**Battery vacuum glass lifter with suction cups**

**Who needs it, and why**
- Façade crews setting curtain-wall glass from a crane.
- The crane does the travelling. The crew must turn and tilt the pane by hand, then set it into its frame.

**Load and handling**
- Rated load 400 kg. The heaviest pane is 2.8 × 2.8 m and 20 mm thick; the smallest is 0.9 × 1.0 m.
- Endless turning in the pane's plane, locked at every quarter turn and on both 45° diagonals.
- Tilting from upright to flat, with the pane under the lifter, locked at both ends.
- At most 200 N by hand at the edge of the heaviest pane, even when turning one gripped 50 mm off centre.
- An upright pane hangs within 5° of plumb.

**Safety**
- EN 13155 applies.
- When the low-vacuum alarm sounds, dry glass must still be held with twice the grip it needs.
- Losing one suction cup, or all power, must not drop the pane.
- Grip and release from the lifter and from a distance; release takes two hands.

**Power and surroundings**
- Own 12 V supply, 24 hours of site work on a charge.
- Open building sites with dust and damp.

**Size and mass**
- At most 900 mm wide, 1,400 mm high and 350 mm deep, hoses included.
- At most 80 kg.

**Must fit**
- One- and two-tonne crane hooks, which need an opening 60 mm wide.
- Customers' 500 mm extension arms of 40 mm square tube, held by 12 mm pins.

**Business**
- 300 lifters a year.
- A middle-priced product: cost matters, but not ahead of safety.
- Processes and suppliers are open.

**Design reasoning**

**What the pane asks of the grip**

The pane weighs 400 × 9.81 = 3,924 N. Upright, only friction carries it, so upright sets the pad size. I assume a friction of 0.5 on dry glass and an alarm at -67 kPa. A 300 mm pad seals over about 276 mm, or 0.0598 m², and pulls 4.0 kN. Four give 4 × 4.0 × 0.5 = 8.0 kN, 2.04 times the weight. With 250 mm pads the factor drops to about 1.4, which fails. Two pads of about 415 mm would grip as well, but losing one leaves half the grip and a pane hanging off centre. Four pads it is.

Their centres stand 478 mm apart across and 549 mm in height, so the outline is 778 × 849 mm and fits the smallest pane. The arms leave a 416 mm square frame at 45°, each with one side on the diagonal. One mitre then lands on one flat side of the frame, instead of wrapping round a corner.

**Turning**

Everything electrical and pneumatic sits on the turning frame: batteries, pump, valves and controls. A battery on the mast would need a slip ring or a rotary air joint. This way no cable or hose crosses the turning or tilting axis; only the pads' hoses have to flex, as the pads seat themselves.

The frame turns on a 40 mm C45 shaft in two bronze bushes 63 mm apart. The pane's middle plane is 138 mm ahead of the front bush, so that bush carries 3,924 × (138 + 63) / 63 = 12.5 kN, and the rear one 8.6 kN, from the pane alone. Over 40 × 22 mm the front bush sees 14 MPa, which suits greased bronze at hand speed. The knuckle that holds the bushes lies partly inside the frame's opening, which saves depth.

A pane 50 mm off centre asks 196 N m. Bush friction adds about 21.1 kN × 0.1 × 0.02 m = 42 N m. At 1.4 m that makes 170 N by hand. A sprung plunger locks the turn in one of six holes at 108 mm radius, where it carries 196 / 0.108 = 1.8 kN.

**Tilting 400 kg by hand**

A single hinge is the obvious choice, but it can't lie in the pane's plane. Even 52 mm behind the centre plate's face it stands 160 mm from the pane's middle: 3,924 × 0.16 = 628 N m, or about 450 N at the edge. That fails by a factor of two.

I use a four-bar linkage instead, with links of 355 and 249 mm on each side. It keeps the pane's centre at nearly one height under the hook. I estimate 175 N m at most, plus 45 N m of friction, so about 157 N at the edge; this is to be tested. The frame turns 79° against the mast, and the mast swings the other 11° on the hook. The links stop against each other just past upright and just past flat. A bought 12 mm plunger in one long link locks both positions.

The price is force in the links. The short links' line of action passes only 35 mm from the long links' lower pivot, so the short pair pushes with about 628 / 0.035 = 18 kN. The long pair pulls that plus the pane, about 22 kN. I size each long link for 12 kN. It bends round the short link's eye, and at its neck sees about 136 MPa, against a yield of 355 MPa for S355.

**Where the hook goes**

A hook straight above the loaded centre of gravity would sit almost against a tall pane. One above the empty centre of gravity would make the pane lean too far. I estimate the lifter's own centre of gravity 30 mm behind the plate's face; loaded, it is (400 × 108 − 60 × 30) / 460 = 90 mm in front. The bail stands halfway, 30 mm in front. The loaded lean is then atan(60 / 799) = 4.3°, and the pane's top leans away from the crane rope.

The mast is 60 mm square tube with a 4 mm wall. With the loaded lean, the hook's 4.5 kN passes 190 + 491 × 60 / 799 = 227 mm from its axis at the upper tilt pin, and gives about 90 MPa at that pin's hole. The bail leaves 60 × 65 mm for the hook.

**Pads that seat themselves**

Four pads on a stiff frame never lie in one plane. Each therefore swivels 3° on a spherical bearing and slides back 12 mm on a 20 mm stud. A spring of about 7.2 N/mm, set 12 mm short of its free length, pushes it out with 87 N, rising to 173 N. A folded bracket straddles the arm and keeps the pad from turning.

The arms are 50 mm tube with a 4 mm wall, because that leaves a 42 mm socket for the 40 mm extensions. With 981 N acting 500 mm beyond the pad's axis, the arm sees about 104 MPa at its pad hole.

**Air that stays in**

A separate tank and manifold would add mass and joints. The frame is already a closed tube: 42 × 42 mm inside over 1.46 m gives about 2.6 litres of reservoir. The hand rail is the manifold. Its welds must therefore be airtight, and are leak-tested before coating.

A flow valve at each pad's rail port shuts to a 1.1 mm bleed on a rush of air. With one pad off the glass I expect about -59 kPa on the other three: 3 × 0.0598 × 59,000 × 0.5 = 5.3 kN, 1.35 times the weight before uneven sharing. Allowing for that, I count on 1.1 to 1.3. The alarm sounds, and the pane must be set down at once.

The latching valve stays as it is without current, so a held pane stays held. A 9 V cell then feeds the alarm. A filter with a water trap guards valve and pump. Release takes two shrouded panel keys 250 mm apart, or a handset sequence that ends with two keys together, with the enable key switch on. A short handset would have those two keys 87 mm apart, where one hand can span them. Mine has them at its ends, 250 mm apart like the panel's, which makes it 250 + 28 = 278 mm long. It is kept along the pump box's outer edge, beside the vents, and its holster reaches 6 mm past the box at each end.

Two 7 Ah batteries sit opposite each other for balance. With the pump on a fifteenth of the time, 24 hours take 4 A × 1.6 h = 6.4 Ah, plus about 3.6 Ah for the controls: 10 of 14 Ah.

**Making 300 a year**

That number pays for jigs but hardly for tools. Frame, mast and arms are sawn tube; links and cheeks are laser-cut plate; boxes are folded 1.5 mm sheet; pins, shaft and hub are turned. The pads, at 1,200 a year, do pay: a gravity die-cast A356 backplate, with draft and machining stock on its bosses, and silicone pressed onto it in a mould. The hub is bored after welding, since welding would pull a finished bore out of round.

**Putting it together and reaching it later**

Clinch nuts go into the boxes before they join the frame. After welding, leak test and coating come the bushes, then the boxes' contents, pads and knuckle. The links of one side follow, then the mast, then the other links. The outside hoses come last; the upper right coil reaches the pane's plane and must be dressed clear of it. The batteries and their own fuses are reached from behind; the relay board's two fuses lie under the control cover, on the pad side. The pump comes out on its cover, once one pad is off.

**Verdicts**

- Pane sizes: met. Load: not shown yet where the shaft joins the centre plate. The pane asks 3,924 × 0.118 = 463 N m there, or 175 MPa if the 30 mm spigot took it alone. That joint and its C45 weld, which needs preheat, must be worked out before the proof load.
- Turning and its locks: met, with holes for all quarter turns and both diagonals.
- Tilt and its locks: met upright, missed with a large flat pane. Over a large flat pane the latch is out of reach, so it must be pulled and left out before such a pane is lifted from flat; until it is upright, only its own weight holds it against the flat stop. A cord from the latch to the pane's edge must work it from there; whether it snags has to be tested.
- Hand force: 170 N turning, 157 N tilting; to be tested.
- Within 5° of plumb: 4.3° estimated; to be tested.
- Twice the grip at the alarm: not shown. It needs a friction of 0.49, and my 0.5 is assumed; to be tested on glass. The 415 mm pads, which need half of that, must bring the margin.
- One cup lost: held, with a thin margin; to be tested. The larger pads named under EN 13155 must widen it.
- Power lost: held at first, but for how long isn't shown. For the five minutes of EN 13155 the reservoir may leak (67 − 33) / 101 × 2.6 / 5 = 0.17 litres a minute; to be tested, and if it leaks more, it must grow.
- EN 13155: missed wherever it asks for two vacuum circuits. I have one, and a sling must back it up there. The lifter needs a second circuit with its own reservoir, non-return valve and alarm, and pads of about 415 mm, so that either diagonal pair alone has twice the grip. On the present centres they span 478 + 415 = 893 mm, hardly less than the smallest pane; whether they can stand closer has to be checked.
- Grip and release, near and remote: met. Two hands for release: missed. ISO 13851 asks 260 mm between the keys' near edges; the panel has 229 mm and the handset 236 mm. One panel key must move to the pump box, and the handset grow by 24 mm. Nothing senses a hanging load and blocks release; a load switch at the bail must.
- 12 V: met. 24 hours: 10 of 14 Ah at the assumed pump duty; to be tested.
- Dust and damp: not shown. The covers need gaskets, the pump box's open vents a rain hood and the charge socket a cap; then to be tested.
- Size: met while upright and not turned, about 810 mm wide and 1,270 mm high over the hoses, 300 mm deep. The larger pads and the mast's new place bring width and depth close to their limits; to be checked.
- Mass: 60 kg is my working figure, and the pieces may bring it near 70 kg; to be weighed. The larger pads and the second circuit come on top, so whether it stays under 80 kg is open.
- Hook: missed by the paint, which takes the bail's bare 60 mm below 60; it must be bent wider above the mast. Extension arms: met, with 40 mm tube in a 42 mm socket.
- Cost: not costed.

Two weak spots remain. The rail passes the mast with 53 mm of room, where ISO 13854 wants 100 mm for a hand; that would take a deeper lifter. The mast must move back by 47 mm: 300 + 47 = 347 mm still fits the 350. The links then have to be worked out again, and the room for a hand checked at the panel's knobs and at the handset, which stand out 10 and 12.5 mm further than the rail, and under the mast's foot when the pane is flat. And the vacuum switch reads the manifold, not each pad, so the crew may lift only once the pump has stopped. Each pad needs a switch of its own that keeps the alarm on until it grips.

The model that follows still has none of this. The second circuit, the larger pads, the latch cord, the mast's place, the pad switches, the release keys, the load switch, the seals, the bail and the shaft's joint each hold up its release.

design.py (build123d, millimetres) builds the pieces and their assembly, and ends with product, the parts list, where each made piece names the folder of its shop programs. Its other words: bodies: what moves as one, the first standing still; joins: how the copies of a body hold; joints: a tree, each at 0 in the pose drawn; after: joints that move first; holds_by: the pair that keeps a setting, or hand, or load; stops: copies that meet at the end of a range; loops: pins that close a linkage; springs: their two ends; cables: drawn only; order: each copy with the way it comes from, and how far; show: about six seconds of the product at work; stands: false if it is held, hung or bolted down; mounted: what a wall, door or bench holds; carries: the load of its use; yearly: how many are made in a year; spec: the ratings, loads, sizes and flows of such a product; turn: leaves its place by turning; tools: tool points with their payload; tolerances: datums, sizes and fits that matter, by piece. Part 1 of 3:

FILE: design.py
"""Four-pad battery vacuum glass lifter, 400 kg, rotated and tilted by hand.

Places are measured from the rotation axis, on the pad side of the centre plate. The pads face -y.
"""

from math import atan2, cos, degrees, dist, radians, sin, sqrt, tan

from build123d import *


RATED_KG, PANE = 400, 20  # the heaviest pane and its thickness
PLATE, THIN_PLATE = 10, 6
WELD_PLAY = 0.2  # of a round piece in the hole that it is welded into
LEAD = 0.5  # lead-in chamfer
PRESS = 0.07  # of a turned bronze bush in its seat
RUN_PLAY = 0.13  # of a journal in such a bush, whose bore closes by about 0.05 as it is pressed
LINED_PRESS, SLIDE_PLAY = 0.05, 0.08  # of a lined bush in its seat, and of the stud or pin in it
G14, G14_PITCH, G14_CORE = 13.157, 1.337, 11.8  # ISO 228 G1/4, all air threads
HOSE, PAD_HOSE, PUSHED_IN = 8, 6, 11

# Frame; the ring is the vacuum reservoir
RING = 416
TUBE, TUBE_R, TUBE_WALL = 50, 6, 4
FIELD = RING - 2 * TUBE
INDEX_R, INDEX_D = 108, 21
INDEX_ANGLES = (0, 90, 135, 180, 225, 270)
TANK_PORT = 100  # along the ring's side
PAD_ALONG = 363  # the pad's axis along the frame's diagonal; the arm has one side on that diagonal
ARM_OUT = 165
ARM_IN = PAD_ALONG + TUBE / 2 - RING / sqrt(2)
SOCKET_PIN_AT, SOCKET_PIN_D = 110, 12.5  # for the 12 mm pin of a 40 mm square extension arm

# Hand rail; inside, it is the pads' manifold
RAIL_D, RAIL_WALL, RAIL_BEND = 22, 2, 45
RAIL_Y, RAIL_TOP, RAIL_SIDE, RAIL_ALONG = 66, 386, 394, 409
RAIL_TAIL = 200  # from the last corner
RAIL_PORTS = {"upper left": (-126, RAIL_TOP), "upper right": (115, RAIL_TOP), "lower right": (154, -RAIL_TOP),
              "lower left": (-RAIL_SIDE, -146), "feed": (-RAIL_SIDE, 150)}
SADDLE_W, SADDLE_H = 30, 12
PLUG_HEAD, PLUG_SPIGOT = 5, 6  # tapped for the rail's two drain screws
PORT_D, PORT_H, PORT_SPIGOT_D, PORT_SPIGOT, PORT_BORE = 20, 30, 12, 3.5, 7
PORT_FOOT_D, PORT_CONE = 13.5, 6  # the groove for its airtight weld
PORT_TAP, PORT_DRILL, FLOW_VALVE_L = 11, 14, 8  # depths; a port boss is deeper by the flow valve under its elbow

# Rotation joint
SPIGOT_D, BOSS_FOOT_D, BOSS_D, BOSS_H = 30, 58, 42, 9
SHAFT_D, COLLAR_D, COLLAR_H, END_PLAY = 40, 60, 6, 0.2
HUB_D, HUB_BORE, HUB_L, HUB_FLANGE, BUSH_L = 55, 46, 85, 3, 22
NIPPLE_AT, NIPPLE_THREAD, NIPPLE_SEAT, NIPPLE_SEAT_D = 56, 6, 0.5, 10  # feeds the grease chamber between the bushes
HUB_Y = PLATE + COLLAR_H + END_PLAY + HUB_FLANGE
JOURNAL_END = HUB_Y + HUB_L + HUB_FLANGE + END_PLAY
SHAFT_THREAD, FINE_PITCH, SHAFT_END, THRUST_H = 30, 1.5, 135, 6
SHAFT_PIN_D, SHAFT_PIN_Y = 6, JOURNAL_END + THRUST_H + 14.5  # in the slots of a DIN 937 nut

# Knuckle and index plunger
KNUCKLE_W, KNUCKLE_D, KNUCKLE_L, KNUCKLE_FRONT = 70, 40, 270, 24
HEAVY_WALL, HEAVY_R = 4, 7  # of the knuckle's and the mast's tube
GUIDE_D, GUIDE_Y, GUIDE_L, GUIDE_FLOOR = 30, 12, 70, 6
PLUNGER_D, PLUNGER_Y, PLUNGER_PULL, PLUNGER_PLAY = 20, 1, 12, 0.3
PLUNGER_STEM, PLUNGER_NECK, KNOB_THREAD, KNOB_THREAD_L = 12, 10, 8, 12
LATCH_SPRING = dict(wire=1.25, outer=16, active_coils=7, free_length=55, fitted_length=40)

# Tilt linkage: a long and a short link on each side keep the pane's centre at nearly one height under the hook
LONG_TOP, SHORT_TOP = (153, 308), (160, 148)  # (y, z) of the pins in the mast
LONG_FOOT, SHORT_FOOT = (52, -32), (69, -84)  # and of the stubs on the knuckle
LONG_L, SHORT_L = dist(LONG_TOP, LONG_FOOT), dist(SHORT_TOP, SHORT_FOOT)
TILT_FLAT, TILT_STOPS = 118.5, (-2.1, 121)  # the knuckle against the long links; each stop lies past its latch hole
LINK_W, EYE_R, EYE_FILLET, KNEE_R, KNEE_END, STOP_W = 24, 21, 10, 30, 220, 28
TILT_PIN_D, TILT_BODY_D, TILT_BODY_L, STUB_GROOVE = 20, 30, KNUCKLE_W + 2 * PLATE + 1, 6
TILT_SCREW, TILT_SCREW_PITCH, TILT_TAP, TILT_DRILL = 10, 1.5, 16, 19
LINK_BORE, LINK_FLANGE, LINK_PLAY = 23, 1.5, 0.8  # for a flanged lined bush 20 x 23 x 11.5 in coated, as-rolled plate
LINK_X, JOURNAL_L = TILT_BODY_L / 2 + LINK_FLANGE, LINK_FLANGE + PLATE + LINK_PLAY
CHEEK_FRONT, CHEEK_LOW, CHEEK_HIGH, CHEEK_R = -26, -78, 50, 26  # from the long link's stub
LATCH_AT, LATCH_THREAD, LATCH_PIN_D, LATCH_PULL, LATCH_HOLE = (80, 22), 20, 12, 12, 12.5  # along and across the long link
QUADRANT_RIM, WINDOW_R, WINDOW_W, WINDOW_FROM, WINDOW_ARC = 16, 51, 36, -10, 55

# Mast
MAST, MAST_FRONT, MAST_TOP, HEAD_REACH = 60, 130, 734, 180
MAST_Y = MAST_FRONT + MAST / 2
MAST_FOOT, DRAIN_D, DRAIN_AT = 124, 6, 12
MAST_L, HEAD_L = MAST_TOP - MAST / 2 - MAST_FOOT, HEAD_REACH + MAST / 2 - THIN_PLATE
MAST_HOLES = [(y - MAST_Y, z - MAST_FOOT) for y, z in (LONG_TOP, SHORT_TOP)]
GUSSET_L, GUSSET_H = 160, 44
BAIL_D, BAIL_LEG, BAIL_Y = 20, 95, -30  # halfway from the empty to the loaded centre of gravity; the hook clears a tall pane
BAIL_R = (MAST + BAIL_D) / 2

# Pads; heights run from the lip toward the frame
PAD_D, PAD_Y, PAD_FLOAT = 300, -110, 12
HANG = (PAD_ALONG + TUBE / 2) / sqrt(2) + PAD_D / 2  # the rotation axis over the lowest lips
FACE_H, LIP_ROOT_R = 12, 138
GROOVE_W, GROOVE_DEEP, SPOKE_DEEP, GROOVE_FLANK = 2.4, 1.4, 1.2, 60
GROOVE_RINGS, GROOVE_SPOKES, SEAL_RINGS = (26, 58, 88, 120), (4, 8, 12, 16), (129, 135)
PAD_PORT_R, SCREEN_D, SCREEN_H, SCREEN_SEAT, SCREEN_GRIP = 62, 26, 2, 2.5, 0.8
BACK_D, BACK_FRONT, BACK_T, BACK_TOP, DRAFT = 264, 19, 8, 55, 3
BACK_BOSS_L, BACK_BOSS_W, BACK_PORT_D, BACK_PORT_TOP = 82, 52, 28, 37
RIB_W, RIB_H, RIB_END, RIB_ROOT_R, CAST_R, WRAP_R, WRAP_T = 7, 20, 112, 3, 2, 124, 4
STUD_D, STUD_THREAD, STUD_PITCH, STUD_OUT, STUD_PRESS = 20, 12, 1.75, 21, 0.02
STUD_HEAD_D, STUD_HEAD_H, STUD_TIP_D, STUD_TIP_L, STUD_FLATS = 26, 5, 9, 6, 7
BALL_D, BALL_W, SOCKET_D, SOCKET_W = 29, 16, 35, 12  # ISO 12240-1 spherical plain bearing GE 20
PAD_SWIVEL, PAD_TURN, POCKET_D, POCKET_DEEP = 3, 8, 27.3, 21  # the stud's head meets the pocket's wall at 3 degrees
BRACKET_T, BRACKET_L, BRACKET_H, BRACKET_TIP, BRACKET_PLAY = 4, 80, 68, 50, 4.5
BRACKET_SHOULDER, BRACKET_TIP_R = 18, 8
BRACKET_SCREW_AT, BRACKET_TAP, BRACKET_DRILL = 30, 16, 19
BRACKET_W = TUBE + 2 * (BRACKET_PLAY + BRACKET_T)
BALL_Y = PAD_Y + BACK_TOP - SOCKET_W / 2
STUD_Y, BRACKET_Y, BRACKET_HOLE = BALL_Y - BALL_W / 2, PAD_Y + BACK_TOP + BRACKET_T, BALL_D - 2
PAD_GUIDE_BORE, PAD_GUIDE_NOSE_D, PAD_GUIDE_FLANGE_D, PAD_GUIDE_FLANGE, PAD_BUSH_L = 23, 30, 38, 4, 20
PAD_GUIDE_FRONT, PAD_GUIDE_BACK = BRACKET_Y + PAD_FLOAT, TUBE + 4
PAD_SPRING = dict(wire=3.5, outer=38, active_coils=5, free_length=59, fitted_length=-BRACKET_Y - PAD_GUIDE_FLANGE)

# Boxes: x runs outward from the ring, y along it, z from the folded floor to the opening
SHEET, BEND_R, CORNER_GAP = 1.5, 1.5, 0.2
FOLD = SHEET + BEND_R
BOX_FRONT, BOX_L, CONTROL_W, PUMP_W = -35, 272, 146.5, 168.5
BOX_H, RETURN, LAP, LAP_DROP = 105, 18, 20, 2
SCREW_EDGE, SCREW_MID, LAP_SCREW = 9, 43, 10
CLINCH_HOLE, M3_HOLE, M4_HOLE, M6_HOLE = 5.4, 3.4, 4.5, 6.6
AIR_X, AIR_H = 42, BOX_FRONT + BOX_H - TUBE / 2  # the air line in the control box
VALVE_Y, FILTER_Y, VALVE_L, FILTER_L, BLOCK_W, BLOCK_H, BLOCK_FOOT = 30, -75, 36, 48, 44, 40, 25
VALVE_HOLES, FILTER_HOLES = ((-17, -11), (17, 11)), ((17, -18), (-17, 18))
BOWL_D, BOWL_L, BOWL_HOLE, BOWL_THREAD, BOWL_NECK = 26, 43, 28, 24, 8  # the filter's bowl stands out through the panel
BOARD_AT, BOARD_W, BOARD_L, BOARD_T, BOARD_H = (103, -70), 78, 94, 1.6, 8
BOARD_HOLES = [(x, y) for x in (-34, 34) for y in (-42, 42)]
SOCKETS = {"battery A": (-22, -35), "pump": (9, -35), "charger": (23, -35), "battery B": (-31, 6), "main": (-14, 6),
           "valve": (-28, 27), "radio": (-11, 27), "sensor": (8, 27), "alarm": (24, 27),
           "keys": (-15, 39), "meter": (4, 39), "backup": (19, 39)}
KEY_D, GAUGE_D, SENSOR_W, PANEL_PLAY = 22, 40, 30, 0.3  # IEC 60947 22 mm panel units
KEYS = {"meter": (84, 44), "alarm": (124, 44), "enable": (84, 78), "grip": (124, 78),
        "release A": (21, -117), "release B": (124, 112), "main": (47, 112)}  # the release keys take a hand each
BACKUP_AT, BACKUP_W, BACKUP_L, BACKUP_DEEP = (84, 112), 30, 21, 56  # drawer of the alarm's 9 V cell
GAUGE_AT, SENSOR_AT, ANTENNA_AT, JACK_AT = (80, 3), (124, 3), (42, 70), (40, 84)
GLAND_HOLE, GROMMET_HOLE, JACK_HOLE = 12.2, 14, 8.2
GLAND_AT = {**{name: (BOARD_AT[0] + SOCKETS[name][0], AIR_H) for name in ("battery A", "pump")}, "battery B": (63, 15)}
RADIO_AT, RADIO_PITCH = (83, 18), 93  # its two screws go through the cover
PUMP_X, PUMP_HOLES, MOUNT_H = 86, [(x, y) for x in (-54, 54) for y in (-26, 26)], 15
VENT_AT, VENT_L, VENT_W, VENT_PITCH, VENTS = (56, -85), 90, 5, 12, 5
REMOTE_AT, REMOTE_KEYS = (139, 0), 250  # its two release keys stand as far apart as the panel's
REMOTE_W, REMOTE_L, REMOTE_H = 44, REMOTE_KEYS + 28, 18
HOLSTER_W, HOLSTER_L, HOLSTER_H, HOLSTER_TABS = REMOTE_W + 2 * FOLD, REMOTE_L + 2 * FOLD, 16, (24, 60)
CELL_BOX_W, CELL_BOX_L, SLOT_L, SLOT_W = 124, 172, 103, 30
CELL_BOX_H, LEAD_AT, FUSE_AT = 73.5, (16, -30), (16, 10)
LID_SCREWS, LID_TAB_W, LID_EDGE = [(SCREW_EDGE, side * 70) for side in (-1, 1)], 20, 3
TONGUES, TONGUE_W, TONGUE_PLAY, LIP_H = (-50, 50), 20, 0.3, 6  # the lid's outer end hooks into the box's wall
CELL_L, CELL_W, CELL_H, FOAM = 151, 65, 94, 10  # 12 V 7 Ah case
CELL_X = CELL_BOX_W - SHEET - CELL_H
CELL_PLAY = 2  # to the shelf, for the tolerance of the case and for the coat
SHELF_X = CELL_X - CELL_PLAY
CRADLE_W, CRADLE_T, CRADLE_R, POCKET_R, LID_PAD_W, LID_PAD_L = CELL_BOX_W - 2 * FOLD, 8, 3, 1.5, 64, 120
CRADLE_BACK, SHELF_FOOT, SHELF_H, SHELF_L = 10, 11, 56, 92  # the shelf stops short of the terminals
CRADLE_NOTCH = SHELF_L + 2 * CELL_PLAY
TERMINALS = ((-62, -19), (-62, 19))

ON_FLOOR = (Align.CENTER, Align.CENTER, Align.MIN)
HANGING = (Align.CENTER, Align.CENTER, Align.MAX)


# ---------------------------------------------------------------- sections

def polar(radius, angle):
    return radius * cos(radians(angle)), radius * sin(radians(angle))


def slope(start, end):
    return degrees(atan2(end[1] - start[1], end[0] - start[0]))


def turned(point, angle):
    return polar(dist(point, (0, 0)), slope((0, 0), point) + angle)


def bore(d, start, end):
    """(diameter, z) along a through bore with a lead-in at each end."""
    return [(d + 2 * LEAD, start), (d, start + LEAD), (d, end - LEAD), (d + 2 * LEAD, end)]


def barrel(d, start, end):
    """(diameter, z) along a plain round with both edges broken."""
    return [(d - 2 * LEAD, start), (d, start + LEAD), (d, end - LEAD), (d - 2 * LEAD, end)]


def half_section(outside, inside=None):
    """What a turned piece is revolved from."""
    inside = inside or [(0, outside[0][1]), (0, outside[-1][1])]
    with BuildSketch(Plane.XZ) as section:
        Polygon(*[(d / 2, z) for d, z in outside + inside[::-1]], align=None)
    return section.sketch


def relief(d, pitch, shoulder, way):
    """(root diameter, from, to) of the groove that a thread ends in."""
    return (d - 1.5 * pitch, *sorted((shoulder, shoulder + way * 2 * pitch)))


def relief_section(root, start, end):
    return half_section([(root + 8, start), (root + 8, end)], [(root, start), (root, end)])


def drill_point(d, angle=140):
    return d / 2 / tan(radians(angle / 2))


def tapped_hole(top, d, core, tapped, drilled):
    """What a blind tapped hole is revolved from."""
    return half_section([(0.01, top - drilled - drill_point(core)), (core, top - drilled), (core, top - tapped), (d, top - tapped), (d, top)])


def tube_section(plane, width, height, wall, radius):
    with BuildSketch(plane) as section:
        RectangleRounded(width, height, radius)
        RectangleRounded(width - 2 * wall, height - 2 * wall, radius - wall, mode=Mode.SUBTRACT)
    return section.sketch


def fold_section(plane, start, end, height, legs=None, returns=(0, 0), t=SHEET, r=BEND_R):
    """Sheet folded into a channel from start to end; each leg ends at its own height, or is turned in at the top."""
    width, legs = end - start, legs or (height, height)
    tall = height if any(returns) else height + 2 * (t + r)
    with BuildSketch(plane) as section:
        with Locations(((start + end) / 2, tall / 2)):
            RectangleRounded(width, tall, r + t)
            RectangleRounded(width - 2 * t, tall - 2 * t, r, mode=Mode.SUBTRACT)
        for edge, inward, leg, turned_in in zip((start, end), (1, -1), legs, returns):
            with Locations((edge + inward * turned_in, tall / 2 if turned_in else leg)):
                Rectangle(width / 2, tall, align=(Align.MIN if inward > 0 else Align.MAX, Align.MIN), mode=Mode.SUBTRACT)
    return section.sketch


def hexagon(flats, z=0):
    with BuildSketch(Plane.XY.offset(z)) as section:
        RegularPolygon(flats / 2, 6, major_radius=False)
    return section.sketch


# ---------------------------------------------------------------- mast

def make_mast_tube():
    with BuildPart() as part:
        extrude(tube_section(Plane.XY, MAST, MAST, HEAVY_WALL, HEAVY_R), MAST_L + MAST)
        split(bisect_by=Plane((0, 0, MAST_L), z_dir=(0, 1, -1)))
        with BuildSketch(Plane.YZ), Locations(*MAST_HOLES):
            Circle(TILT_BODY_D / 2)
        extrude(amount=MAST, both=True, mode=Mode.SUBTRACT)
        with BuildSketch(Plane.XZ), Locations((0, DRAIN_AT)):
            Circle(DRAIN_D / 2)
        extrude(amount=-MAST, mode=Mode.SUBTRACT)
    return part.part


def make_mast_head():
    with BuildPart() as part:
        extrude(tube_section(Plane.XY, MAST, MAST, HEAVY_WALL, HEAVY_R), HEAD_L + MAST)
        split(bisect_by=Plane((0, 0, HEAD_L), z_dir=(0, 1, -1)))
    return part.part


def make_mast_cap():
    with BuildPart() as part:
        with BuildSketch():
            RectangleRounded(MAST - 1, MAST - 1, HEAVY_WALL)
        extrude(amount=THIN_PLATE)
    return part.part


def make_gusset():
    land = 5
    with BuildPart() as part:
        with BuildSketch():
            Polygon((0, 0), (-GUSSET_L, 0), (-GUSSET_L, -land), (-land, -GUSSET_H), (0, -GUSSET_H), align=None)
        extrude(amount=PLATE)
    return part.part


def make_bail():
    with BuildPart() as part:
        with BuildLine():
            Line((BAIL_R, 0), (BAIL_R, BAIL_LEG))
            CenterArc((0, BAIL_LEG), BAIL_R, 0, 180)
            Line((-BAIL_R, BAIL_LEG), (-BAIL_R, 0))
        with BuildSketch(Plane.XZ), Locations((BAIL_R, 0)):
            Circle(BAIL_D / 2)
        sweep()
    return part.part


# ---------------------------------------------------------------- tilt linkage

def journal(shoulder):
    """(diameter, z) from a pin's body out to the end that a link runs on."""
    body, d, end = TILT_BODY_D - WELD_PLAY, TILT_PIN_D - SLIDE_PLAY, shoulder + JOURNAL_L
    return [(body, shoulder - 0.3), (body - 0.6, shoulder), (d, shoulder), (d, end - LEAD), (d - 2 * LEAD, end)]


def screw_hole(top):
    return tapped_hole(top, TILT_SCREW, TILT_SCREW - TILT_SCREW_PITCH, TILT_TAP, TILT_DRILL)


TILT_PIN = [(d, -z) for d, z in journal(TILT_BODY_L / 2)[::-1]] + journal(TILT_BODY_L / 2)
TILT_STUB = [(TILT_BODY_D - WELD_PLAY - 2 * STUB_GROOVE, 0), (TILT_BODY_D - WELD_PLAY, STUB_GROOVE), *journal((TILT_BODY_L - KNUCKLE_W) / 2)]


def make_tilt_pin():
    with BuildPart() as part:
        revolve(half_section(TILT_PIN))
        hole = revolve(screw_hole(TILT_PIN[-1][1]), mode=Mode.SUBTRACT)
        mirror(hole, Plane.XY, mode=Mode.SUBTRACT)
    return part.part


def make_tilt_stub():
    """Welded into a cheek from inside, in its groove, and ground flush."""
    with BuildPart() as part:
        revolve(half_section(TILT_STUB))
        revolve(screw_hole(TILT_STUB[-1][1]), mode=Mode.SUBTRACT)
    return part.part


LONG_LEAN, SHORT_LEAN = slope(LONG_FOOT, LONG_TOP), slope(SHORT_FOOT, SHORT_TOP)
SECOND_STUB = (SHORT_FOOT[0] - LONG_FOOT[0], SHORT_FOOT[1] - LONG_FOOT[1])


def link_outline(corners, length):
    """A bar with an eye at each end; the lower eye is the origin."""
    with BuildSketch() as outline:
        Polygon(*corners, align=None)
        with Locations((0, 0), (length, 0)):
            Circle(EYE_R)
        rims = outline.vertices().filter_by(lambda v: min(dist((v.X, v.Y), (x, 0)) for x in (0, length)) < EYE_R + 1)
        fillet(rims.filter_by(lambda v: abs(v.Y) > 1), EYE_FILLET)
        if knees := outline.vertices().filter_by(lambda v: 1.5 * EYE_R < v.X < length - 1.5 * EYE_R):
            fillet(knees, KNEE_R)
        with Locations((0, 0), (length, 0)):
            Circle(LINK_BORE / 2, mode=Mode.SUBTRACT)
    return outline.sketch


def make_short_link():
    """Its front edge meets the long link's eye just past upright."""
    with BuildPart() as part:
        extrude(link_outline([(x, side * LINK_W / 2) for x, side in ((0, -1), (SHORT_L, -1), (SHORT_L, 1), (0, 1))], SHORT_L), PLATE)
    return part.part


def make_long_link():
    """Bent round the short link's eye, which meets it just past flat."""
    half, (x, y) = LINK_W / 2, turned(SECOND_STUB, TILT_STOPS[1] - LONG_LEAN)
    back = [(0, -half - 6), (x - STOP_W / 2, y + EYE_R), (x + STOP_W / 2, y + EYE_R), (KNEE_END, -half), (LONG_L, -half)]
    front = [(LONG_L, half), (KNEE_END, half), (LATCH_AT[0] - 5, LATCH_AT[1] + EYE_R + 2), (0, half + 4)]
    with BuildPart() as part:
        extrude(link_outline(back + front, LONG_L), PLATE)
    return part.part


def make_latch_link():
    with BuildPart() as part:
        add(make_long_link())
        with Locations(LATCH_AT):
            Hole(LATCH_THREAD / 2)
    return part.part


def spring_tube(wire, outer, fitted_length, **_):
    with BuildPart() as part:
        Cylinder(outer / 2, fitted_length, align=ON_FLOOR)
        Cylinder(outer / 2 - wire, fitted_length, align=ON_FLOOR, mode=Mode.SUBTRACT)
    return part.part


def make_latch_spring():
    return spring_tube(**LATCH_SPRING)


# ---------------------------------------------------------------- knuckle

KNUCKLE_HOLES = ((0, HUB_D), (-INDEX_R, GUIDE_D))


def make_knuckle_tube():
    with BuildPart() as part:
        extrude(tube_section(Plane.YZ, KNUCKLE_W, KNUCKLE_D, HEAVY_WALL, HEAVY_R), KNUCKLE_L / 2, both=True)
        for x, d in KNUCKLE_HOLES:
            with Locations((x, 0, 0)):
                Hole(d / 2)
    return part.part


def make_plain_cheek():
    back = SECOND_STUB[0] + CHEEK_R
    with BuildPart() as part:
        with BuildSketch() as outline:
            Polygon((CHEEK_FRONT, CHEEK_LOW), (back, CHEEK_LOW), (back, SECOND_STUB[1] + 15), (12, CHEEK_HIGH), (CHEEK_FRONT, CHEEK_HIGH), align=None)
            fillet(outline.vertices().group_by(Axis.X)[-1], CHEEK_R - 4)
            fillet(outline.vertices().filter_by(lambda v: v.X < 0 or v.Y == CHEEK_HIGH), 6)
            with Locations((0, 0), SECOND_STUB):
                Circle(TILT_BODY_D / 2, mode=Mode.SUBTRACT)
        extrude(amount=PLATE)
    return part.part


LATCH_HOLES = [turned(LATCH_AT, LONG_LEAN - tilt) for tilt in (0, TILT_FLAT)]


def make_latch_cheek():
    """The quadrant that the latch pin rides on, drilled for the upright and the flat pane"""
    radius = round(dist(LATCH_AT, (0, 0))) + QUADRANT_RIM
    with BuildPart() as part:
        with BuildSketch() as outline:
            Circle(radius)
            with Locations((CHEEK_FRONT, CHEEK_LOW)):
                Rectangle(2 * radius, 2 * radius, align=Align.MIN, mode=Mode.INTERSECT)
            fillet(outline.vertices(), 6)
            SlotArc(Edge.make_circle(WINDOW_R, start_angle=WINDOW_FROM, end_angle=WINDOW_FROM + WINDOW_ARC), WINDOW_W, mode=Mode.SUBTRACT)
            with Locations((0, 0), SECOND_STUB):
                Circle(TILT_BODY_D / 2, mode=Mode.SUBTRACT)
        extrude(amount=PLATE)
        with Locations(*LATCH_HOLES):
            Hole(LATCH_HOLE / 2)
    return part.part


HUB = barrel(HUB_D - WELD_PLAY, 0, HUB_L), bore(HUB_BORE, 0, HUB_L)
NIPPLE_R = (HUB_D - WELD_PLAY) / 2 - NIPPLE_SEAT


def make_hub():
    with BuildPart() as part:
        revolve(half_section(*HUB))
        with Locations(Plane.YZ.offset(NIPPLE_R) * Pos(0, NIPPLE_AT)):
            Cylinder(NIPPLE_SEAT_D / 2, 2 * NIPPLE_SEAT, align=ON_FLOOR, mode=Mode.SUBTRACT)
            Hole(NIPPLE_THREAD / 2, HUB_D - HUB_BORE)
    return part.part


HUB_BUSH = ([(HUB_D - 2 * LEAD, -HUB_FLANGE), (HUB_D, LEAD - HUB_FLANGE), (HUB_D, 0), (HUB_BORE + PRESS, 0), (HUB_BORE + PRESS, BUSH_L - 2),
             (HUB_BORE + PRESS - 1, BUSH_L)], bore(SHAFT_D, -HUB_FLANGE, BUSH_L))


def make_hub_bush():
    with BuildPart() as part:
        revolve(half_section(*HUB_BUSH))
    return part.part


GUIDE_DEEP, GUIDE_NECK = GUIDE_L - GUIDE_FLOOR, PLUNGER_NECK + 0.5
PLUNGER_GUIDE = (barrel(GUIDE_D - WELD_PLAY, 0, GUIDE_L),
                 [(PLUNGER_D + 2 * LEAD, 0), (PLUNGER_D, LEAD), (PLUNGER_D, GUIDE_DEEP), (GUIDE_NECK, GUIDE_DEEP), (GUIDE_NECK, GUIDE_L)])


def make_plunger_guide():
    with BuildPart() as part:
        revolve(half_section(*PLUNGER_GUIDE))
    return part.part


PLUNGER_FLOOR = GUIDE_Y + GUIDE_DEEP - PLUNGER_Y
PLUNGER_NOSE, PLUNGER_STOP, PLUNGER_KNOB = PLUNGER_FLOOR - LATCH_SPRING["fitted_length"], PLUNGER_FLOOR - PLUNGER_PULL, PLUNGER_FLOOR + GUIDE_FLOOR
PLUNGER = [(PLUNGER_D - PLUNGER_PLAY - 3, 0), (PLUNGER_D - PLUNGER_PLAY, 2), (PLUNGER_D - PLUNGER_PLAY, PLUNGER_NOSE - LEAD),
           (PLUNGER_D - PLUNGER_PLAY - 2 * LEAD, PLUNGER_NOSE), (PLUNGER_STEM + 2 * LEAD, PLUNGER_NOSE), (PLUNGER_STEM, PLUNGER_NOSE + LEAD),
           (PLUNGER_STEM, PLUNGER_STOP),
           (PLUNGER_NECK, PLUNGER_STOP), (PLUNGER_NECK, PLUNGER_KNOB), (KNOB_THREAD, PLUNGER_KNOB),
           (KNOB_THREAD, PLUNGER_KNOB + KNOB_THREAD_L - 1), (KNOB_THREAD - 2, PLUNGER_KNOB + KNOB_THREAD_L)]
PLUNGER_RELIEF = relief(KNOB_THREAD, 1.25, PLUNGER_KNOB, 1)


def make_index_plunger():
    with BuildPart() as part:
        revolve(half_section(PLUNGER))
        revolve(relief_section(*PLUNGER_RELIEF), mode=Mode.SUBTRACT)
    return part.part


# ---------------------------------------------------------------- frame

def make_centre_plate():
    with BuildPart() as part:
        with BuildSketch():
            Rectangle(FIELD, FIELD)
            Circle(SPIGOT_D / 2, mode=Mode.SUBTRACT)
            with Locations(*[polar(INDEX_R, angle) for angle in INDEX_ANGLES]):
                Circle(INDEX_D / 2, mode=Mode.SUBTRACT)
        extrude(amount=PLATE)
    return part.part


SHAFT = [(SPIGOT_D - WELD_PLAY - 3, -BOSS_H), (SPIGOT_D - WELD_PLAY, 1.5 - BOSS_H), (SPIGOT_D - WELD_PLAY, PLATE), (COLLAR_D, PLATE),
         (COLLAR_D, PLATE + COLLAR_H - LEAD), (COLLAR_D - 2 * LEAD, PLATE + COLLAR_H), (SHAFT_D - RUN_PLAY, PLATE + COLLAR_H),
         (SHAFT_D - RUN_PLAY, JOURNAL_END - 1), (SHAFT_D - RUN_PLAY - 2, JOURNAL_END), (SHAFT_THREAD, JOURNAL_END),
         (SHAFT_THREAD, SHAFT_END - 1), (SHAFT_THREAD - 2, SHAFT_END)]
SHAFT_RELIEF = relief(SHAFT_THREAD, FINE_PITCH, JOURNAL_END, 1)


def make_rotation_shaft():
    with BuildPart() as part:
        revolve(half_section(SHAFT))
        revolve(relief_section(*SHAFT_RELIEF), mode=Mode.SUBTRACT)
        with BuildSketch(Plane.YZ), Locations((0, SHAFT_PIN_Y)):
            Circle(SHAFT_PIN_D / 2)
        extrude(amount=SHAFT_THREAD, both=True, mode=Mode.SUBTRACT)
    return part.part


SHAFT_BOSS = ([(BOSS_FOOT_D, 0), (BOSS_FOOT_D, 1), (BOSS_D, BOSS_H - 3), (BOSS_D, BOSS_H - 1), (BOSS_D - 2, BOSS_H)],
              [(SPIGOT_D, 0), (SPIGOT_D, BOSS_H - 1.5), (SPIGOT_D + 3, BOSS_H)])


def make_shaft_boss():
    with BuildPart() as part:
        revolve(half_section(*SHAFT_BOSS))
    return part.part


THRUST_WASHER = barrel(HUB_D, 0, THRUST_H), bore(SHAFT_THREAD + 0.5, 0, THRUST_H)


def make_thrust_washer():
    with BuildPart() as part:
        revolve(half_section(*THRUST_WASHER))
    return part.part


RING_HALF = (RING - TUBE) / 2


def make_ring_tube():
    with BuildPart() as part:
        extrude(tube_section(Plane.YZ, TUBE, TUBE, TUBE_WALL, TUBE_R), RING, both=True)
        for end in (-1, 1):
            split(bisect_by=Plane((end * RING_HALF, 0, 0), z_dir=(-end, 1, 0)))
    return part.part


def make_port_tube():
    with BuildPart() as part:
        add(make_ring_tube())
        with BuildSketch(Plane.XZ), Locations((TANK_PORT, 0)):
            Circle(PORT_SPIGOT_D / 2)
        extrude(amount=-TUBE, mode=Mode.SUBTRACT)
    return part.part


def make_arm():
    with BuildPart() as part:
        extrude(tube_section(Plane.YZ.offset(ARM_OUT), TUBE, TUBE, TUBE_WALL, TUBE_R), -(ARM_OUT + ARM_IN + TUBE))
        split(bisect_by=Plane((-ARM_IN, 0, 0), z_dir=(1, 1, 0)))
        Hole(GUIDE_D / 2)
        with BuildSketch(Plane.XZ), Locations((SOCKET_PIN_AT, 0)):
            Circle(SOCKET_PIN_D / 2)
        extrude(amount=TUBE, both=True, mode=Mode.SUBTRACT)
    return part.part


PAD_GUIDE = ([(PAD_GUIDE_NOSE_D - 2 * LEAD, PAD_GUIDE_FRONT), (PAD_GUIDE_NOSE_D, PAD_GUIDE_FRONT + LEAD), (PAD_GUIDE_NOSE_D, -PAD_GUIDE_FLANGE),
              (PAD_GUIDE_FLANGE_D, -PAD_GUIDE_FLANGE), (PAD_GUIDE_FLANGE_D, 0), (GUIDE_D - WELD_PLAY, 0),
              (GUIDE_D - WELD_PLAY, PAD_GUIDE_BACK - LEAD), (GUIDE_D - WELD_PLAY - 2 * LEAD, PAD_GUIDE_BACK)],
             bore(PAD_GUIDE_BORE, PAD_GUIDE_FRONT, PAD_GUIDE_BACK))


def make_pad_guide():
    with BuildPart() as part:
        revolve(half_section(*PAD_GUIDE))
    return part.part


def make_rail_saddle():
    with BuildPart() as part:
        with BuildSketch():
            Rectangle(SADDLE_W, SADDLE_H, align=(Align.CENTER, Align.MIN))
            with Locations((0, RAIL_Y - TUBE)):
                Circle(RAIL_D / 2, mode=Mode.SUBTRACT)
        extrude(amount=PLATE)
    return part.part


RAIL_X, RAIL_Z = RAIL_ALONG * sqrt(2) - RAIL_TOP, RAIL_ALONG * sqrt(2) - RAIL_SIDE
RAIL_UPPER = [(RAIL_X + RAIL_TAIL / sqrt(2), RAIL_TOP - RAIL_TAIL / sqrt(2)), (RAIL_X, RAIL_TOP), (-RAIL_X, RAIL_TOP), (-RAIL_SIDE, RAIL_Z)]
RAIL_CORNERS = RAIL_UPPER + [(x, -y) for x, y in RAIL_UPPER[::-1]]


def make_hand_rail():
    with BuildPart() as part:
        with BuildLine():
            FilletPolyline(*RAIL_CORNERS, radius=RAIL_BEND)
        with BuildSketch(Plane((*RAIL_CORNERS[0], 0), x_dir=(0, 0, 1), z_dir=(-1, 1, 0))):
            Circle(RAIL_D / 2)
            Circle(RAIL_D / 2 - RAIL_WALL, mode=Mode.SUBTRACT)
        sweep()
        with BuildSketch(), Locations(*RAIL_PORTS.values()):
            Circle(PORT_SPIGOT_D / 2)
        extrude(amount=RAIL_D, mode=Mode.SUBTRACT)
    return part.part


PLUG_D = RAIL_D - 2 * RAIL_WALL - 2 * WELD_PLAY
RAIL_PLUG = [(PLUG_D - 2 * LEAD, -PLUG_SPIGOT), (PLUG_D, LEAD - PLUG_SPIGOT), (PLUG_D, 0), (RAIL_D, 0), (RAIL_D, PLUG_HEAD - 1), (RAIL_D - 2, PLUG_HEAD)]


def make_rail_plug():
    with BuildPart() as part:
        revolve(half_section(RAIL_PLUG))
        Hole(G14 / 2)
    return part.part


BOSS_TAP, BOSS_DRILL = PORT_TAP + FLOW_VALVE_L, PORT_DRILL + FLOW_VALVE_L
PORT_BOSS = [(PORT_SPIGOT_D - WELD_PLAY - 2 * LEAD, -PORT_SPIGOT), (PORT_SPIGOT_D - WELD_PLAY, LEAD - PORT_SPIGOT), (PORT_SPIGOT_D - WELD_PLAY, 0),
             (PORT_FOOT_D, 0), (PORT_D, PORT_CONE), (PORT_D, PORT_H - LEAD), (PORT_D - 2 * LEAD, PORT_H)]


def make_port_boss():
    with BuildPart() as part:
        revolve(half_section(PORT_BOSS))
        Hole(PORT_BORE / 2)
        revolve(tapped_hole(PORT_H, G14, G14_CORE, BOSS_TAP, BOSS_DRILL), mode=Mode.SUBTRACT)
    return part.part


# ---------------------------------------------------------------- pads

BACK_BACK = BACK_FRONT + BACK_T
PAD_LIP = [(LIP_ROOT_R, FACE_H), (PAD_D / 2 - 1.5, 0), (PAD_D / 2, 0), (PAD_D / 2, 1.5)]
PAD_RIM = [(LIP_ROOT_R + 3, FACE_H + 4), (LIP_ROOT_R + 1, BACK_BACK + WRAP_T - 2), (LIP_ROOT_R - 1, BACK_BACK + WRAP_T),
           (WRAP_R + 1, BACK_BACK + WRAP_T), (WRAP_R, BACK_BACK)]
BACK_RIM = [(BACK_D / 2 - BACK_T * tan(radians(DRAFT)), BACK_BACK), (BACK_D / 2, BACK_FRONT)]


def make_pad_rubber():
    with BuildPart() as part:
        with BuildSketch(Plane.XZ):
            Polygon((0, FACE_H), *PAD_LIP, *PAD_RIM, *BACK_RIM, (0, BACK_FRONT), align=None)
            with Locations(*[(radius, FACE_H) for radius in GROOVE_RINGS + SEAL_RINGS]):
                Trapezoid(GROOVE_W, GROOVE_DEEP, GROOVE_FLANK, align=(Align.CENTER, Align.MIN), mode=Mode.SUBTRACT)
        revolve()
        for inner, outer, count in zip((-GROOVE_W, *GROOVE_RINGS), GROOVE_RINGS, GROOVE_SPOKES):
            with BuildSketch(Plane.YZ.offset(inner), mode=Mode.PRIVATE) as groove, Locations((0, FACE_H)):
                Trapezoid(GROOVE_W - 0.3, SPOKE_DEEP, GROOVE_FLANK, align=(Align.CENTER, Align.MIN))
            spoke = extrude(groove.sketch, outer - inner, mode=Mode.PRIVATE)
            with PolarLocations(0, count):
                add(spoke, mode=Mode.SUBTRACT)
        with Locations((PAD_PORT_R, 0, FACE_H)):
            Cylinder((SCREEN_D - SCREEN_GRIP) / 2, SCREEN_SEAT, align=ON_FLOOR, mode=Mode.SUBTRACT)
            Hole(SCREEN_D / 2 - 3)
    return part.part


def backplate_casting(stock=0):
    """As it leaves the die, with stock on the bosses"""
    with BuildPart() as part:
        with BuildSketch(Plane.XZ):
            Polygon((0, BACK_FRONT), (0, BACK_BACK), *BACK_RIM, align=None)
        revolve()
        with BuildSketch(Plane.XY.offset(BACK_BACK)):
            SlotOverall(BACK_BOSS_L, BACK_BOSS_W, rotation=90)
        extrude(amount=BACK_TOP - BACK_BACK + stock, taper=DRAFT)
        with BuildSketch(Plane.XY.offset(BACK_BACK)), Locations((PAD_PORT_R, 0)):
            Circle(BACK_PORT_D / 2)
        extrude(amount=BACK_PORT_TOP - BACK_BACK + stock, taper=DRAFT)
        for angle in range(30, 360, 60):
            for radius, height in ((0, RIB_H), (RIB_END, 3)):
                top = RIB_W / 2 - height * tan(radians(DRAFT))
                with BuildSketch(Plane.YZ.rotated((0, 0, angle)).offset(radius + 10 * (not radius) - height * tan(radians(DRAFT)))):
                    Polygon((-RIB_W / 2, BACK_BACK), (RIB_W / 2, BACK_BACK), (top, BACK_BACK + height), (-top, BACK_BACK + height), align=None)
            loft(ruled=True)
        uprights = part.edges().filter_by(lambda edge: RIB_H / 2 < edge.bounding_box().size.Z < edge.length < RIB_H)
        fillet(uprights.filter_by_position(Axis.X, -BACK_BOSS_W, BACK_BOSS_W), RIB_ROOT_R)
        back = part.faces().filter_by(Plane.XY).filter_by_position(Axis.Z, BACK_BACK - 0.1, BACK_BACK + 0.1)[0]
        fillet([edge for wire in back.inner_wires() for edge in wire.edges()], CAST_R)
    return part.part


def make_backplate():
    with BuildPart() as part:
        add(backplate_casting())
        seat, floor = BACK_TOP - SOCKET_W, BACK_TOP - POCKET_DEEP
        revolve(half_section([(POCKET_D, floor), (POCKET_D, seat), (SOCKET_D, seat), (SOCKET_D, BACK_TOP - LEAD), (SOCKET_D + 2 * LEAD, BACK_TOP)]), mode=Mode.SUBTRACT)
        hole = revolve(tapped_hole(BACK_TOP, 6, 5, BRACKET_TAP, BRACKET_DRILL), mode=Mode.PRIVATE)
        with GridLocations(0, 2 * BRACKET_SCREW_AT, 1, 2):
            add(hole, mode=Mode.SUBTRACT)
        port = revolve(tapped_hole(BACK_PORT_TOP, G14, G14_CORE, PORT_TAP, PORT_DRILL), mode=Mode.PRIVATE)
        with Locations((PAD_PORT_R, 0, 0)):
            add(port, mode=Mode.SUBTRACT)
            Hole(PORT_BORE / 2)
    return part.part


def make_pad_bracket():
    """Holds the spherical bearing in the backplate, straddles the arm and keeps the pad from turning"""
    with BuildPart() as part:
        extrude(fold_section(Plane.XZ, -BRACKET_W / 2, BRACKET_W / 2, BRACKET_H, t=BRACKET_T, r=BRACKET_T), BRACKET_L / 2, both=True)
        with BuildSketch(Plane.YZ) as side:
            Polygon((-BRACKET_L / 2, 0), (BRACKET_L / 2, 0), (BRACKET_L / 2, BRACKET_SHOULDER), (BRACKET_TIP / 2, BRACKET_H),
                    (-BRACKET_TIP / 2, BRACKET_H), (-BRACKET_L / 2, BRACKET_SHOULDER), align=None)
            fillet(side.vertices().group_by(Axis.Y)[-1], BRACKET_TIP_R)
        extrude(amount=BRACKET_W, both=True, mode=Mode.INTERSECT)
        Hole(BRACKET_HOLE / 2)
        with GridLocations(0, 2 * BRACKET_SCREW_AT, 1, 2):
            Hole(M6_HOLE / 2)
    return part.part


STUD_SHANK = PAD_GUIDE_BACK - STUD_Y
STUD_TIP = STUD_SHANK + STUD_OUT + STUD_TIP_L
PAD_STUD = [(STUD_HEAD_D - 2 * LEAD, -STUD_HEAD_H), (STUD_HEAD_D, LEAD - STUD_HEAD_H), (STUD_HEAD_D, 0), (STUD_D + STUD_PRESS, 0),
            (STUD_D + STUD_PRESS, BALL_W - LEAD), (STUD_D - SLIDE_PLAY, BALL_W), (STUD_D - SLIDE_PLAY, STUD_SHANK - LEAD),
            (STUD_D - SLIDE_PLAY - 2 * LEAD, STUD_SHANK), (STUD_THREAD, STUD_SHANK), (STUD_THREAD, STUD_SHANK + STUD_OUT - 1.5),
            (STUD_TIP_D, STUD_SHANK + STUD_OUT), (STUD_TIP_D, STUD_TIP - LEAD), (STUD_TIP_D - 2 * LEAD, STUD_TIP)]


def make_pad_stud():
    """The thread runs out under the washer, which the plain shank centres; the tip's flats hold it while the nut is tightened"""
    with BuildPart() as part:
        revolve(half_section(PAD_STUD))
        with BuildSketch(Plane.XY.offset(STUD_TIP)), GridLocations(0, STUD_FLATS + 10, 1, 2):
            Rectangle(STUD_THREAD, 10)
        extrude(amount=-STUD_TIP_L, mode=Mode.SUBTRACT)
    return part.part


def make_pad_spring():
    return spring_tube(**PAD_SPRING)


# ---------------------------------------------------------------- boxes

def end_screws(width):
    return [(x, side * (BOX_L / 2 - SCREW_EDGE)) for side in (-1, 1) for x in (SCREW_EDGE, width / 2, width - SCREW_EDGE)]


STRIP_SCREWS = [(SCREW_EDGE, side * SCREW_MID) for side in (-1, 1)]
LAP_SCREWS = [(side * SCREW_MID, BOX_H - LAP_SCREW) for side in (-1, 1)]
STRIP_L = BOX_L - 2 * RETURN - 1
BLOCK_SCREWS = [(AIR_X + x, middle + y) for middle, holes in ((VALVE_Y, VALVE_HOLES), (FILTER_Y, FILTER_HOLES)) for x, y in holes]
BOARD_SCREWS = [(BOARD_AT[0] + x, BOARD_AT[1] + y) for x, y in BOARD_HOLES]
RADIO_SCREWS = [(RADIO_AT[0], RADIO_AT[1] + side * RADIO_PITCH / 2) for side in (-1, 1)]
PUMP_SCREWS = [(PUMP_X + x, y) for x, y in PUMP_HOLES]
TANK_HOLE = PORT_D + 10
# Round holes as (x, y, diameter) in the floor, and as (end, x, z, diameter) in the end walls
CONTROL_FLOOR = [*[(x, y, KEY_D + PANEL_PLAY) for x, y in KEYS.values()], (*GAUGE_AT, GAUGE_D + PANEL_PLAY), (*ANTENNA_AT, GLAND_HOLE),
                 (AIR_X, FILTER_Y, BOWL_HOLE), *[(x, y, 7.1) for x, y in BLOCK_SCREWS], *[(x, y, 4.2) for x, y in BOARD_SCREWS]]
CONTROL_WINDOWS = [(SENSOR_AT, SENSOR_W + PANEL_PLAY, SENSOR_W + PANEL_PLAY), (BACKUP_AT, BACKUP_W + PANEL_PLAY, BACKUP_L + PANEL_PLAY)]
CONTROL_ENDS = [(-1, AIR_X, AIR_H, GROMMET_HOLE), (-1, *GLAND_AT["battery A"], GLAND_HOLE), (-1, *GLAND_AT["pump"], GLAND_HOLE),
                (1, *GLAND_AT["battery B"], GLAND_HOLE), (1, *JACK_AT, JACK_HOLE)]
PUMP_ENDS = [(1, PUMP_X, AIR_H - 20, GLAND_HOLE)]


def side_box(width, end_holes):
    """A tray, turned in at both ends for the cover's screws; its four corners are welded shut, but drawn open as folded"""
    with BuildPart() as part:
        extrude(fold_section(Plane.XZ, 0, width, BOX_H, (BOX_H, BOX_H - LAP_DROP)), BOX_L / 2 - FOLD, both=True)
        extrude(fold_section(Plane.YZ.offset(FOLD), -BOX_L / 2, BOX_L / 2, BOX_H, returns=(RETURN, RETURN)), width - 2 * FOLD)
        with Locations((width / 2, 0, FOLD + 1)):
            with GridLocations(0, BOX_L - SHEET, 1, 2):
                Box(width, SHEET, BOX_H - 2 * FOLD - 2, align=ON_FLOOR)
            with GridLocations(width - SHEET, 0, 2, 1):
                Box(SHEET, BOX_L - 2 * (SHEET + CORNER_GAP), BOX_H - 2 * FOLD - 2, align=ON_FLOOR)
        with BuildSketch(Plane.XY.offset(BOX_H)), Locations(*end_screws(width)):
            Circle(CLINCH_HOLE / 2)
        extrude(amount=-SHEET, mode=Mode.SUBTRACT)
        with BuildSketch(Plane.YZ.offset(width)), Locations(*LAP_SCREWS):
            Circle(CLINCH_HOLE / 2)
        extrude(amount=-SHEET, mode=Mode.SUBTRACT)
        with BuildSketch(Plane.YZ), Locations((TANK_PORT, AIR_H)):
            Circle(TANK_HOLE / 2)
        extrude(amount=SHEET, mode=Mode.SUBTRACT)
        for end, x, z, d in end_holes:
            with Locations((x, end * BOX_L / 2, z)):
                Cylinder(d / 2, 4 * SHEET, rotation=(90, 0, 0), mode=Mode.SUBTRACT)
    return part.part


def make_control_box():
    with BuildPart() as part:
        add(side_box(CONTROL_W, CONTROL_ENDS))
        with BuildSketch():
            for x, y, d in CONTROL_FLOOR:
                with Locations((x, y)):
                    Circle(d / 2)
            for middle, width, length in CONTROL_WINDOWS:
                with Locations(middle):
                    RectangleRounded(width, length, 1)
        extrude(amount=SHEET, mode=Mode.SUBTRACT)
    return part.part


def make_pump_box():
    with BuildPart() as part:
        add(side_box(PUMP_W, PUMP_ENDS))
        with BuildSketch(), Locations(VENT_AT), GridLocations(0, VENT_PITCH, 1, VENTS):
            SlotOverall(VENT_L, VENT_W)
        extrude(amount=SHEET, mode=Mode.SUBTRACT)
    return part.part


def make_remote_holster():
    """Four tabs round the handset, spot-welded to the pump box"""
    with BuildPart() as part:
        extrude(fold_section(Plane.XZ, -HOLSTER_W / 2, HOLSTER_W / 2, HOLSTER_H), HOLSTER_TABS[1] / 2, both=True)
        extrude(fold_section(Plane.YZ, -HOLSTER_L / 2, HOLSTER_L / 2, HOLSTER_H), HOLSTER_TABS[0] / 2, both=True)
    return part.part


def angle_section(edge, heel, lap=LAP):
    """Sheet that lies on z = 0 from its edge to the heel, where a lap is folded down."""
    inner = heel - SHEET if heel > edge else heel + SHEET
    with BuildSketch(Plane.XZ) as section:
        Polygon((edge, 0), (inner, 0), (inner, SHEET - lap), (heel, SHEET - lap), (heel, SHEET), (edge, SHEET), align=None)
        fillet(section.vertices().sort_by_distance((heel, SHEET, 0))[0], FOLD)
        fillet(section.vertices().sort_by_distance((inner, 0, 0))[0], BEND_R)
    return section.sketch


def make_cover_strip():
    """Spot-welded inside the box's inner wall, it takes two of the cover's screws"""
    with BuildPart() as part:
        extrude(angle_section(RETURN, SHEET), STRIP_L / 2, both=True)
        with Locations(*STRIP_SCREWS):
            Hole(CLINCH_HOLE / 2)
    return part.part


def side_cover(width, holes, d):
    """Lies on z = 0 and laps over the box's outer wall."""
    outer = width + CORNER_GAP + SHEET
    with BuildPart() as part:
        extrude(angle_section(0, outer), BOX_L / 2, both=True)
        fillet(part.edges().filter_by(Axis.Z).group_by(Axis.X)[0], 2)
        with Locations(*end_screws(width), *STRIP_SCREWS):
            Hole(M4_HOLE / 2)
        with Locations(*holes):
            Hole(d / 2)
        with BuildSketch(Plane.YZ.offset(outer)), Locations(*[(y, z - BOX_H) for y, z in LAP_SCREWS]):
            Circle(M4_HOLE / 2)
        extrude(amount=-SHEET, mode=Mode.SUBTRACT)
    return part.part


def make_control_cover():
    return side_cover(CONTROL_W, RADIO_SCREWS, M3_HOLE)


def make_pump_cover():
    return side_cover(PUMP_W, PUMP_SCREWS, M6_HOLE)


TONGUE_SLOTS = [(y, CELL_BOX_H + SHEET / 2) for y in TONGUES]
TONGUE_SLOT = (TONGUE_W + 2 * TONGUE_PLAY, SHEET + 2 * TONGUE_PLAY)

def make_battery_box():
    """Its four corners are welded shut, but drawn open as folded"""
    inner, outer, wide = CELL_BOX_H - LAP_DROP - FOLD, CELL_BOX_H + LIP_H, CELL_BOX_L - 2 * (SHEET + CORNER_GAP)
    with BuildPart() as part:
        extrude(fold_section(Plane.XZ, 0, CELL_BOX_W, outer, (inner, outer)), CELL_BOX_L / 2 - FOLD, both=True)
        extrude(fold_section(Plane.YZ.offset(FOLD), -CELL_BOX_L / 2, CELL_BOX_L / 2, CELL_BOX_H - LAP_DROP), CELL_BOX_W - 2 * FOLD)
        with Locations((CELL_BOX_W / 2, 0, FOLD + 1)), GridLocations(0, CELL_BOX_L - SHEET, 1, 2):
            Box(CELL_BOX_W, SHEET, CELL_BOX_H - LAP_DROP - FOLD - 1, align=ON_FLOOR)
        for x, top in ((SHEET / 2, inner), (CELL_BOX_W - SHEET / 2, outer)):
            with Locations((x, 0, FOLD + 1)):
                Box(SHEET, wide, top - FOLD - 1, align=ON_FLOOR)
        tab = extrude(angle_section(RETURN, 0, CELL_BOX_H - inner), LID_TAB_W / 2, both=True, mode=Mode.PRIVATE)
        with Locations(*[(0, y, CELL_BOX_H - SHEET) for _, y in LID_SCREWS]):
            add(tab)
        with BuildSketch(Plane.XY.offset(CELL_BOX_H)), Locations(*LID_SCREWS):
            Circle(CLINCH_HOLE / 2)
        extrude(amount=-SHEET, mode=Mode.SUBTRACT)
        with BuildSketch(), Locations((CELL_BOX_W / 2, 0)):
            SlotOverall(SLOT_L, SLOT_W, rotation=90)
        extrude(amount=SHEET, mode=Mode.SUBTRACT)
        with BuildSketch(Plane.YZ.offset(CELL_BOX_W)), Locations(*TONGUE_SLOTS):
            Rectangle(*TONGUE_SLOT)
        extrude(amount=-SHEET, mode=Mode.SUBTRACT)
    return part.part


def make_battery_shelf():
    """Spot-welded to the box's floor; the upper battery stands on it while the lid is off"""
    with BuildPart() as part:
        extrude(angle_section(SHELF_FOOT, SHELF_X, SHELF_H), SHELF_L / 2, both=True)
    return part.part


LID_L, LID_END = CELL_BOX_L + 2 * (CORNER_GAP + SHEET), CELL_BOX_W - SHEET - CORNER_GAP
LID_HOLES = [*[(x, -y, GLAND_HOLE) for x, y in (LEAD_AT, FUSE_AT)], *[(x, y, M4_HOLE) for x, y in LID_SCREWS]]


def make_battery_lid():
    with BuildPart() as part:
        extrude(fold_section(Plane.YZ.offset(LID_EDGE), -LID_L / 2, LID_L / 2, LAP), LID_END - LID_EDGE)
        with Locations(*[(LID_END, y) for y in TONGUES]):
            Box(CELL_BOX_W + LEAD - LID_END, TONGUE_W, SHEET, align=(Align.MIN, Align.CENTER, Align.MIN))
        for x, y, d in LID_HOLES:
            with Locations((x, y)):
                Hole(d / 2)
    return part.part


def make_battery_cradle():
    """Firm PE foam at both ends of the battery; its shoulders beside the shelf keep the battery against the outer wall"""
    with BuildPart() as part:
        with BuildSketch():
            with Locations((SHEET, 0)):
                RectangleRounded(CRADLE_W, CELL_BOX_L - 2 * SHEET, CRADLE_R, align=(Align.MIN, Align.CENTER))
            for x, length in ((CELL_X, CELL_L), (CRADLE_BACK, CRADLE_NOTCH)):
                with Locations((x, 0)):
                    RectangleRounded(CELL_BOX_W, length, POCKET_R, align=(Align.MIN, Align.CENTER), mode=Mode.SUBTRACT)
        extrude(amount=CRADLE_T)
    return part.part


def make_lid_pad():
    """Soft PU foam, squeezed to 7, that presses the battery against the slotted face"""
    with BuildPart() as part:
        with BuildSketch():
            RectangleRounded(LID_PAD_W, LID_PAD_L, CRADLE_R)
        extrude(amount=FOAM)
    return part.part


def make_relay_board():
    with BuildPart() as part:
        with BuildSketch():
            Rectangle(BOARD_W, BOARD_L)
            with Locations(*BOARD_HOLES):
                Circle(1.6, mode=Mode.SUBTRACT)
        extrude(amount=BOARD_T)
    return part.part


# ---------------------------------------------------------------- bought: fasteners

def cap_screw(d, length, head_d, key):
    with BuildPart() as part:
        revolve(half_section([(d - 0.8, -length), (d, 0.4 - length), (d, 0), (head_d, 0), (head_d, 0.9 * d), (head_d - 0.2 * d, d)]))
        extrude(hexagon(key, d), -0.55 * d, mode=Mode.SUBTRACT)
    return part.part


def button_screw(d, length, head_d, head_h, key):
    with BuildPart() as part:
        with BuildSketch(Plane.XZ):
            with BuildLine():
                Polyline((0.65 * key, head_h), (0, head_h), (0, -length), (d / 2, -length), (d / 2, 0), (head_d / 2, 0), (head_d / 2, 0.15 * head_h))
                RadiusArc((head_d / 2, 0.15 * head_h), (0.65 * key, head_h), -0.55 * head_d)
            make_face()
        revolve()
        extrude(hexagon(key, head_h), -0.6 * head_h, mode=Mode.SUBTRACT)
    return part.part


def pan_screw(d, length, head_d, head_h):
    with BuildPart() as part:
        revolve(half_section([(d - 0.8, -length), (d, 0.4 - length), (d, 0), (head_d, 0), (head_d, head_h)]))
        fillet(part.edges().sort_by(Axis.Z)[-1], head_h / 2)
        with BuildSketch(Plane.XY.offset(head_h)):
            Rectangle(d, d / 4)
            Rectangle(d / 4, d)
        extrude(amount=-head_h / 2, mode=Mode.SUBTRACT)
    return part.part


def ring(inside, outside, height):
    with BuildPart() as part:
        Cylinder(outside / 2, height, align=ON_FLOOR)
        Hole(inside / 2)
    return part.part


def nut(d, flats, height, collar=0):
    with BuildPart() as part:
        extrude(hexagon(flats), height)
        if collar:
            Cylinder(0.46 * flats, height + collar, align=ON_FLOOR)
        Hole(d / 2)
    return part.part


def castle_nut(d, flats, height, crown_d, crown, slot):
    with BuildPart() as part:
        extrude(hexagon(flats), height - crown)
        Cylinder(crown_d / 2, height, align=ON_FLOOR)
        Hole(d / 2)
        with Locations((0, 0, height)), PolarLocations(0, 3, 0, 180):
            Box(2 * flats, slot, crown, align=HANGING, mode=Mode.SUBTRACT)
    return part.part


def make_cover_nut():
    with BuildPart() as part:
        revolve(half_section([(CLINCH_HOLE, -0.9), (CLINCH_HOLE, 0), (7.9, 0), (7.9, 2)], [(4, -0.9), (4, 2)]))
    return part.part


def make_spring_pin():
    with BuildPart() as part:
        revolve(half_section(barrel(SHAFT_PIN_D, -20, 20), [(3.6, -20), (3.6, 20)]))
    return part.part


def make_tilt_bush():
    """The flange's seat is z = 0."""
    seat = LINK_BORE + LINED_PRESS
    with BuildPart() as part:
        revolve(half_section([(TILT_BODY_D, -LINK_FLANGE), (TILT_BODY_D, 0), (seat, 0), (seat, PLATE - 0.6), (seat - 0.6, PLATE)], bore(TILT_PIN_D, -LINK_FLANGE, PLATE)))
    return part.part


def make_pad_ball():
    with BuildPart() as part:
        Sphere(BALL_D / 2)
        Box(SOCKET_D, SOCKET_D, BALL_W, mode=Mode.INTERSECT)
        revolve(half_section(bore(STUD_D, -BALL_W / 2, BALL_W / 2)), mode=Mode.SUBTRACT)
    return part.part


def make_pad_socket():
    with BuildPart() as part:
        revolve(half_section(barrel(SOCKET_D, -SOCKET_W / 2, SOCKET_W / 2)))
        Sphere(BALL_D / 2 + 0.02, mode=Mode.SUBTRACT)
    return part.part


def make_grease_nipple():
    with BuildPart() as part:
        revolve(half_section([(NIPPLE_THREAD, -4.5), (NIPPLE_THREAD, 0), (4.6, 0), (4.6, 6), (6.5, 7.5), (6.5, 9), (4, 11)]))
        extrude(hexagon(7), 3)
    return part.part


LATCH_BODY, LATCH_HEX, LATCH_KNOB = 24, 8, 24
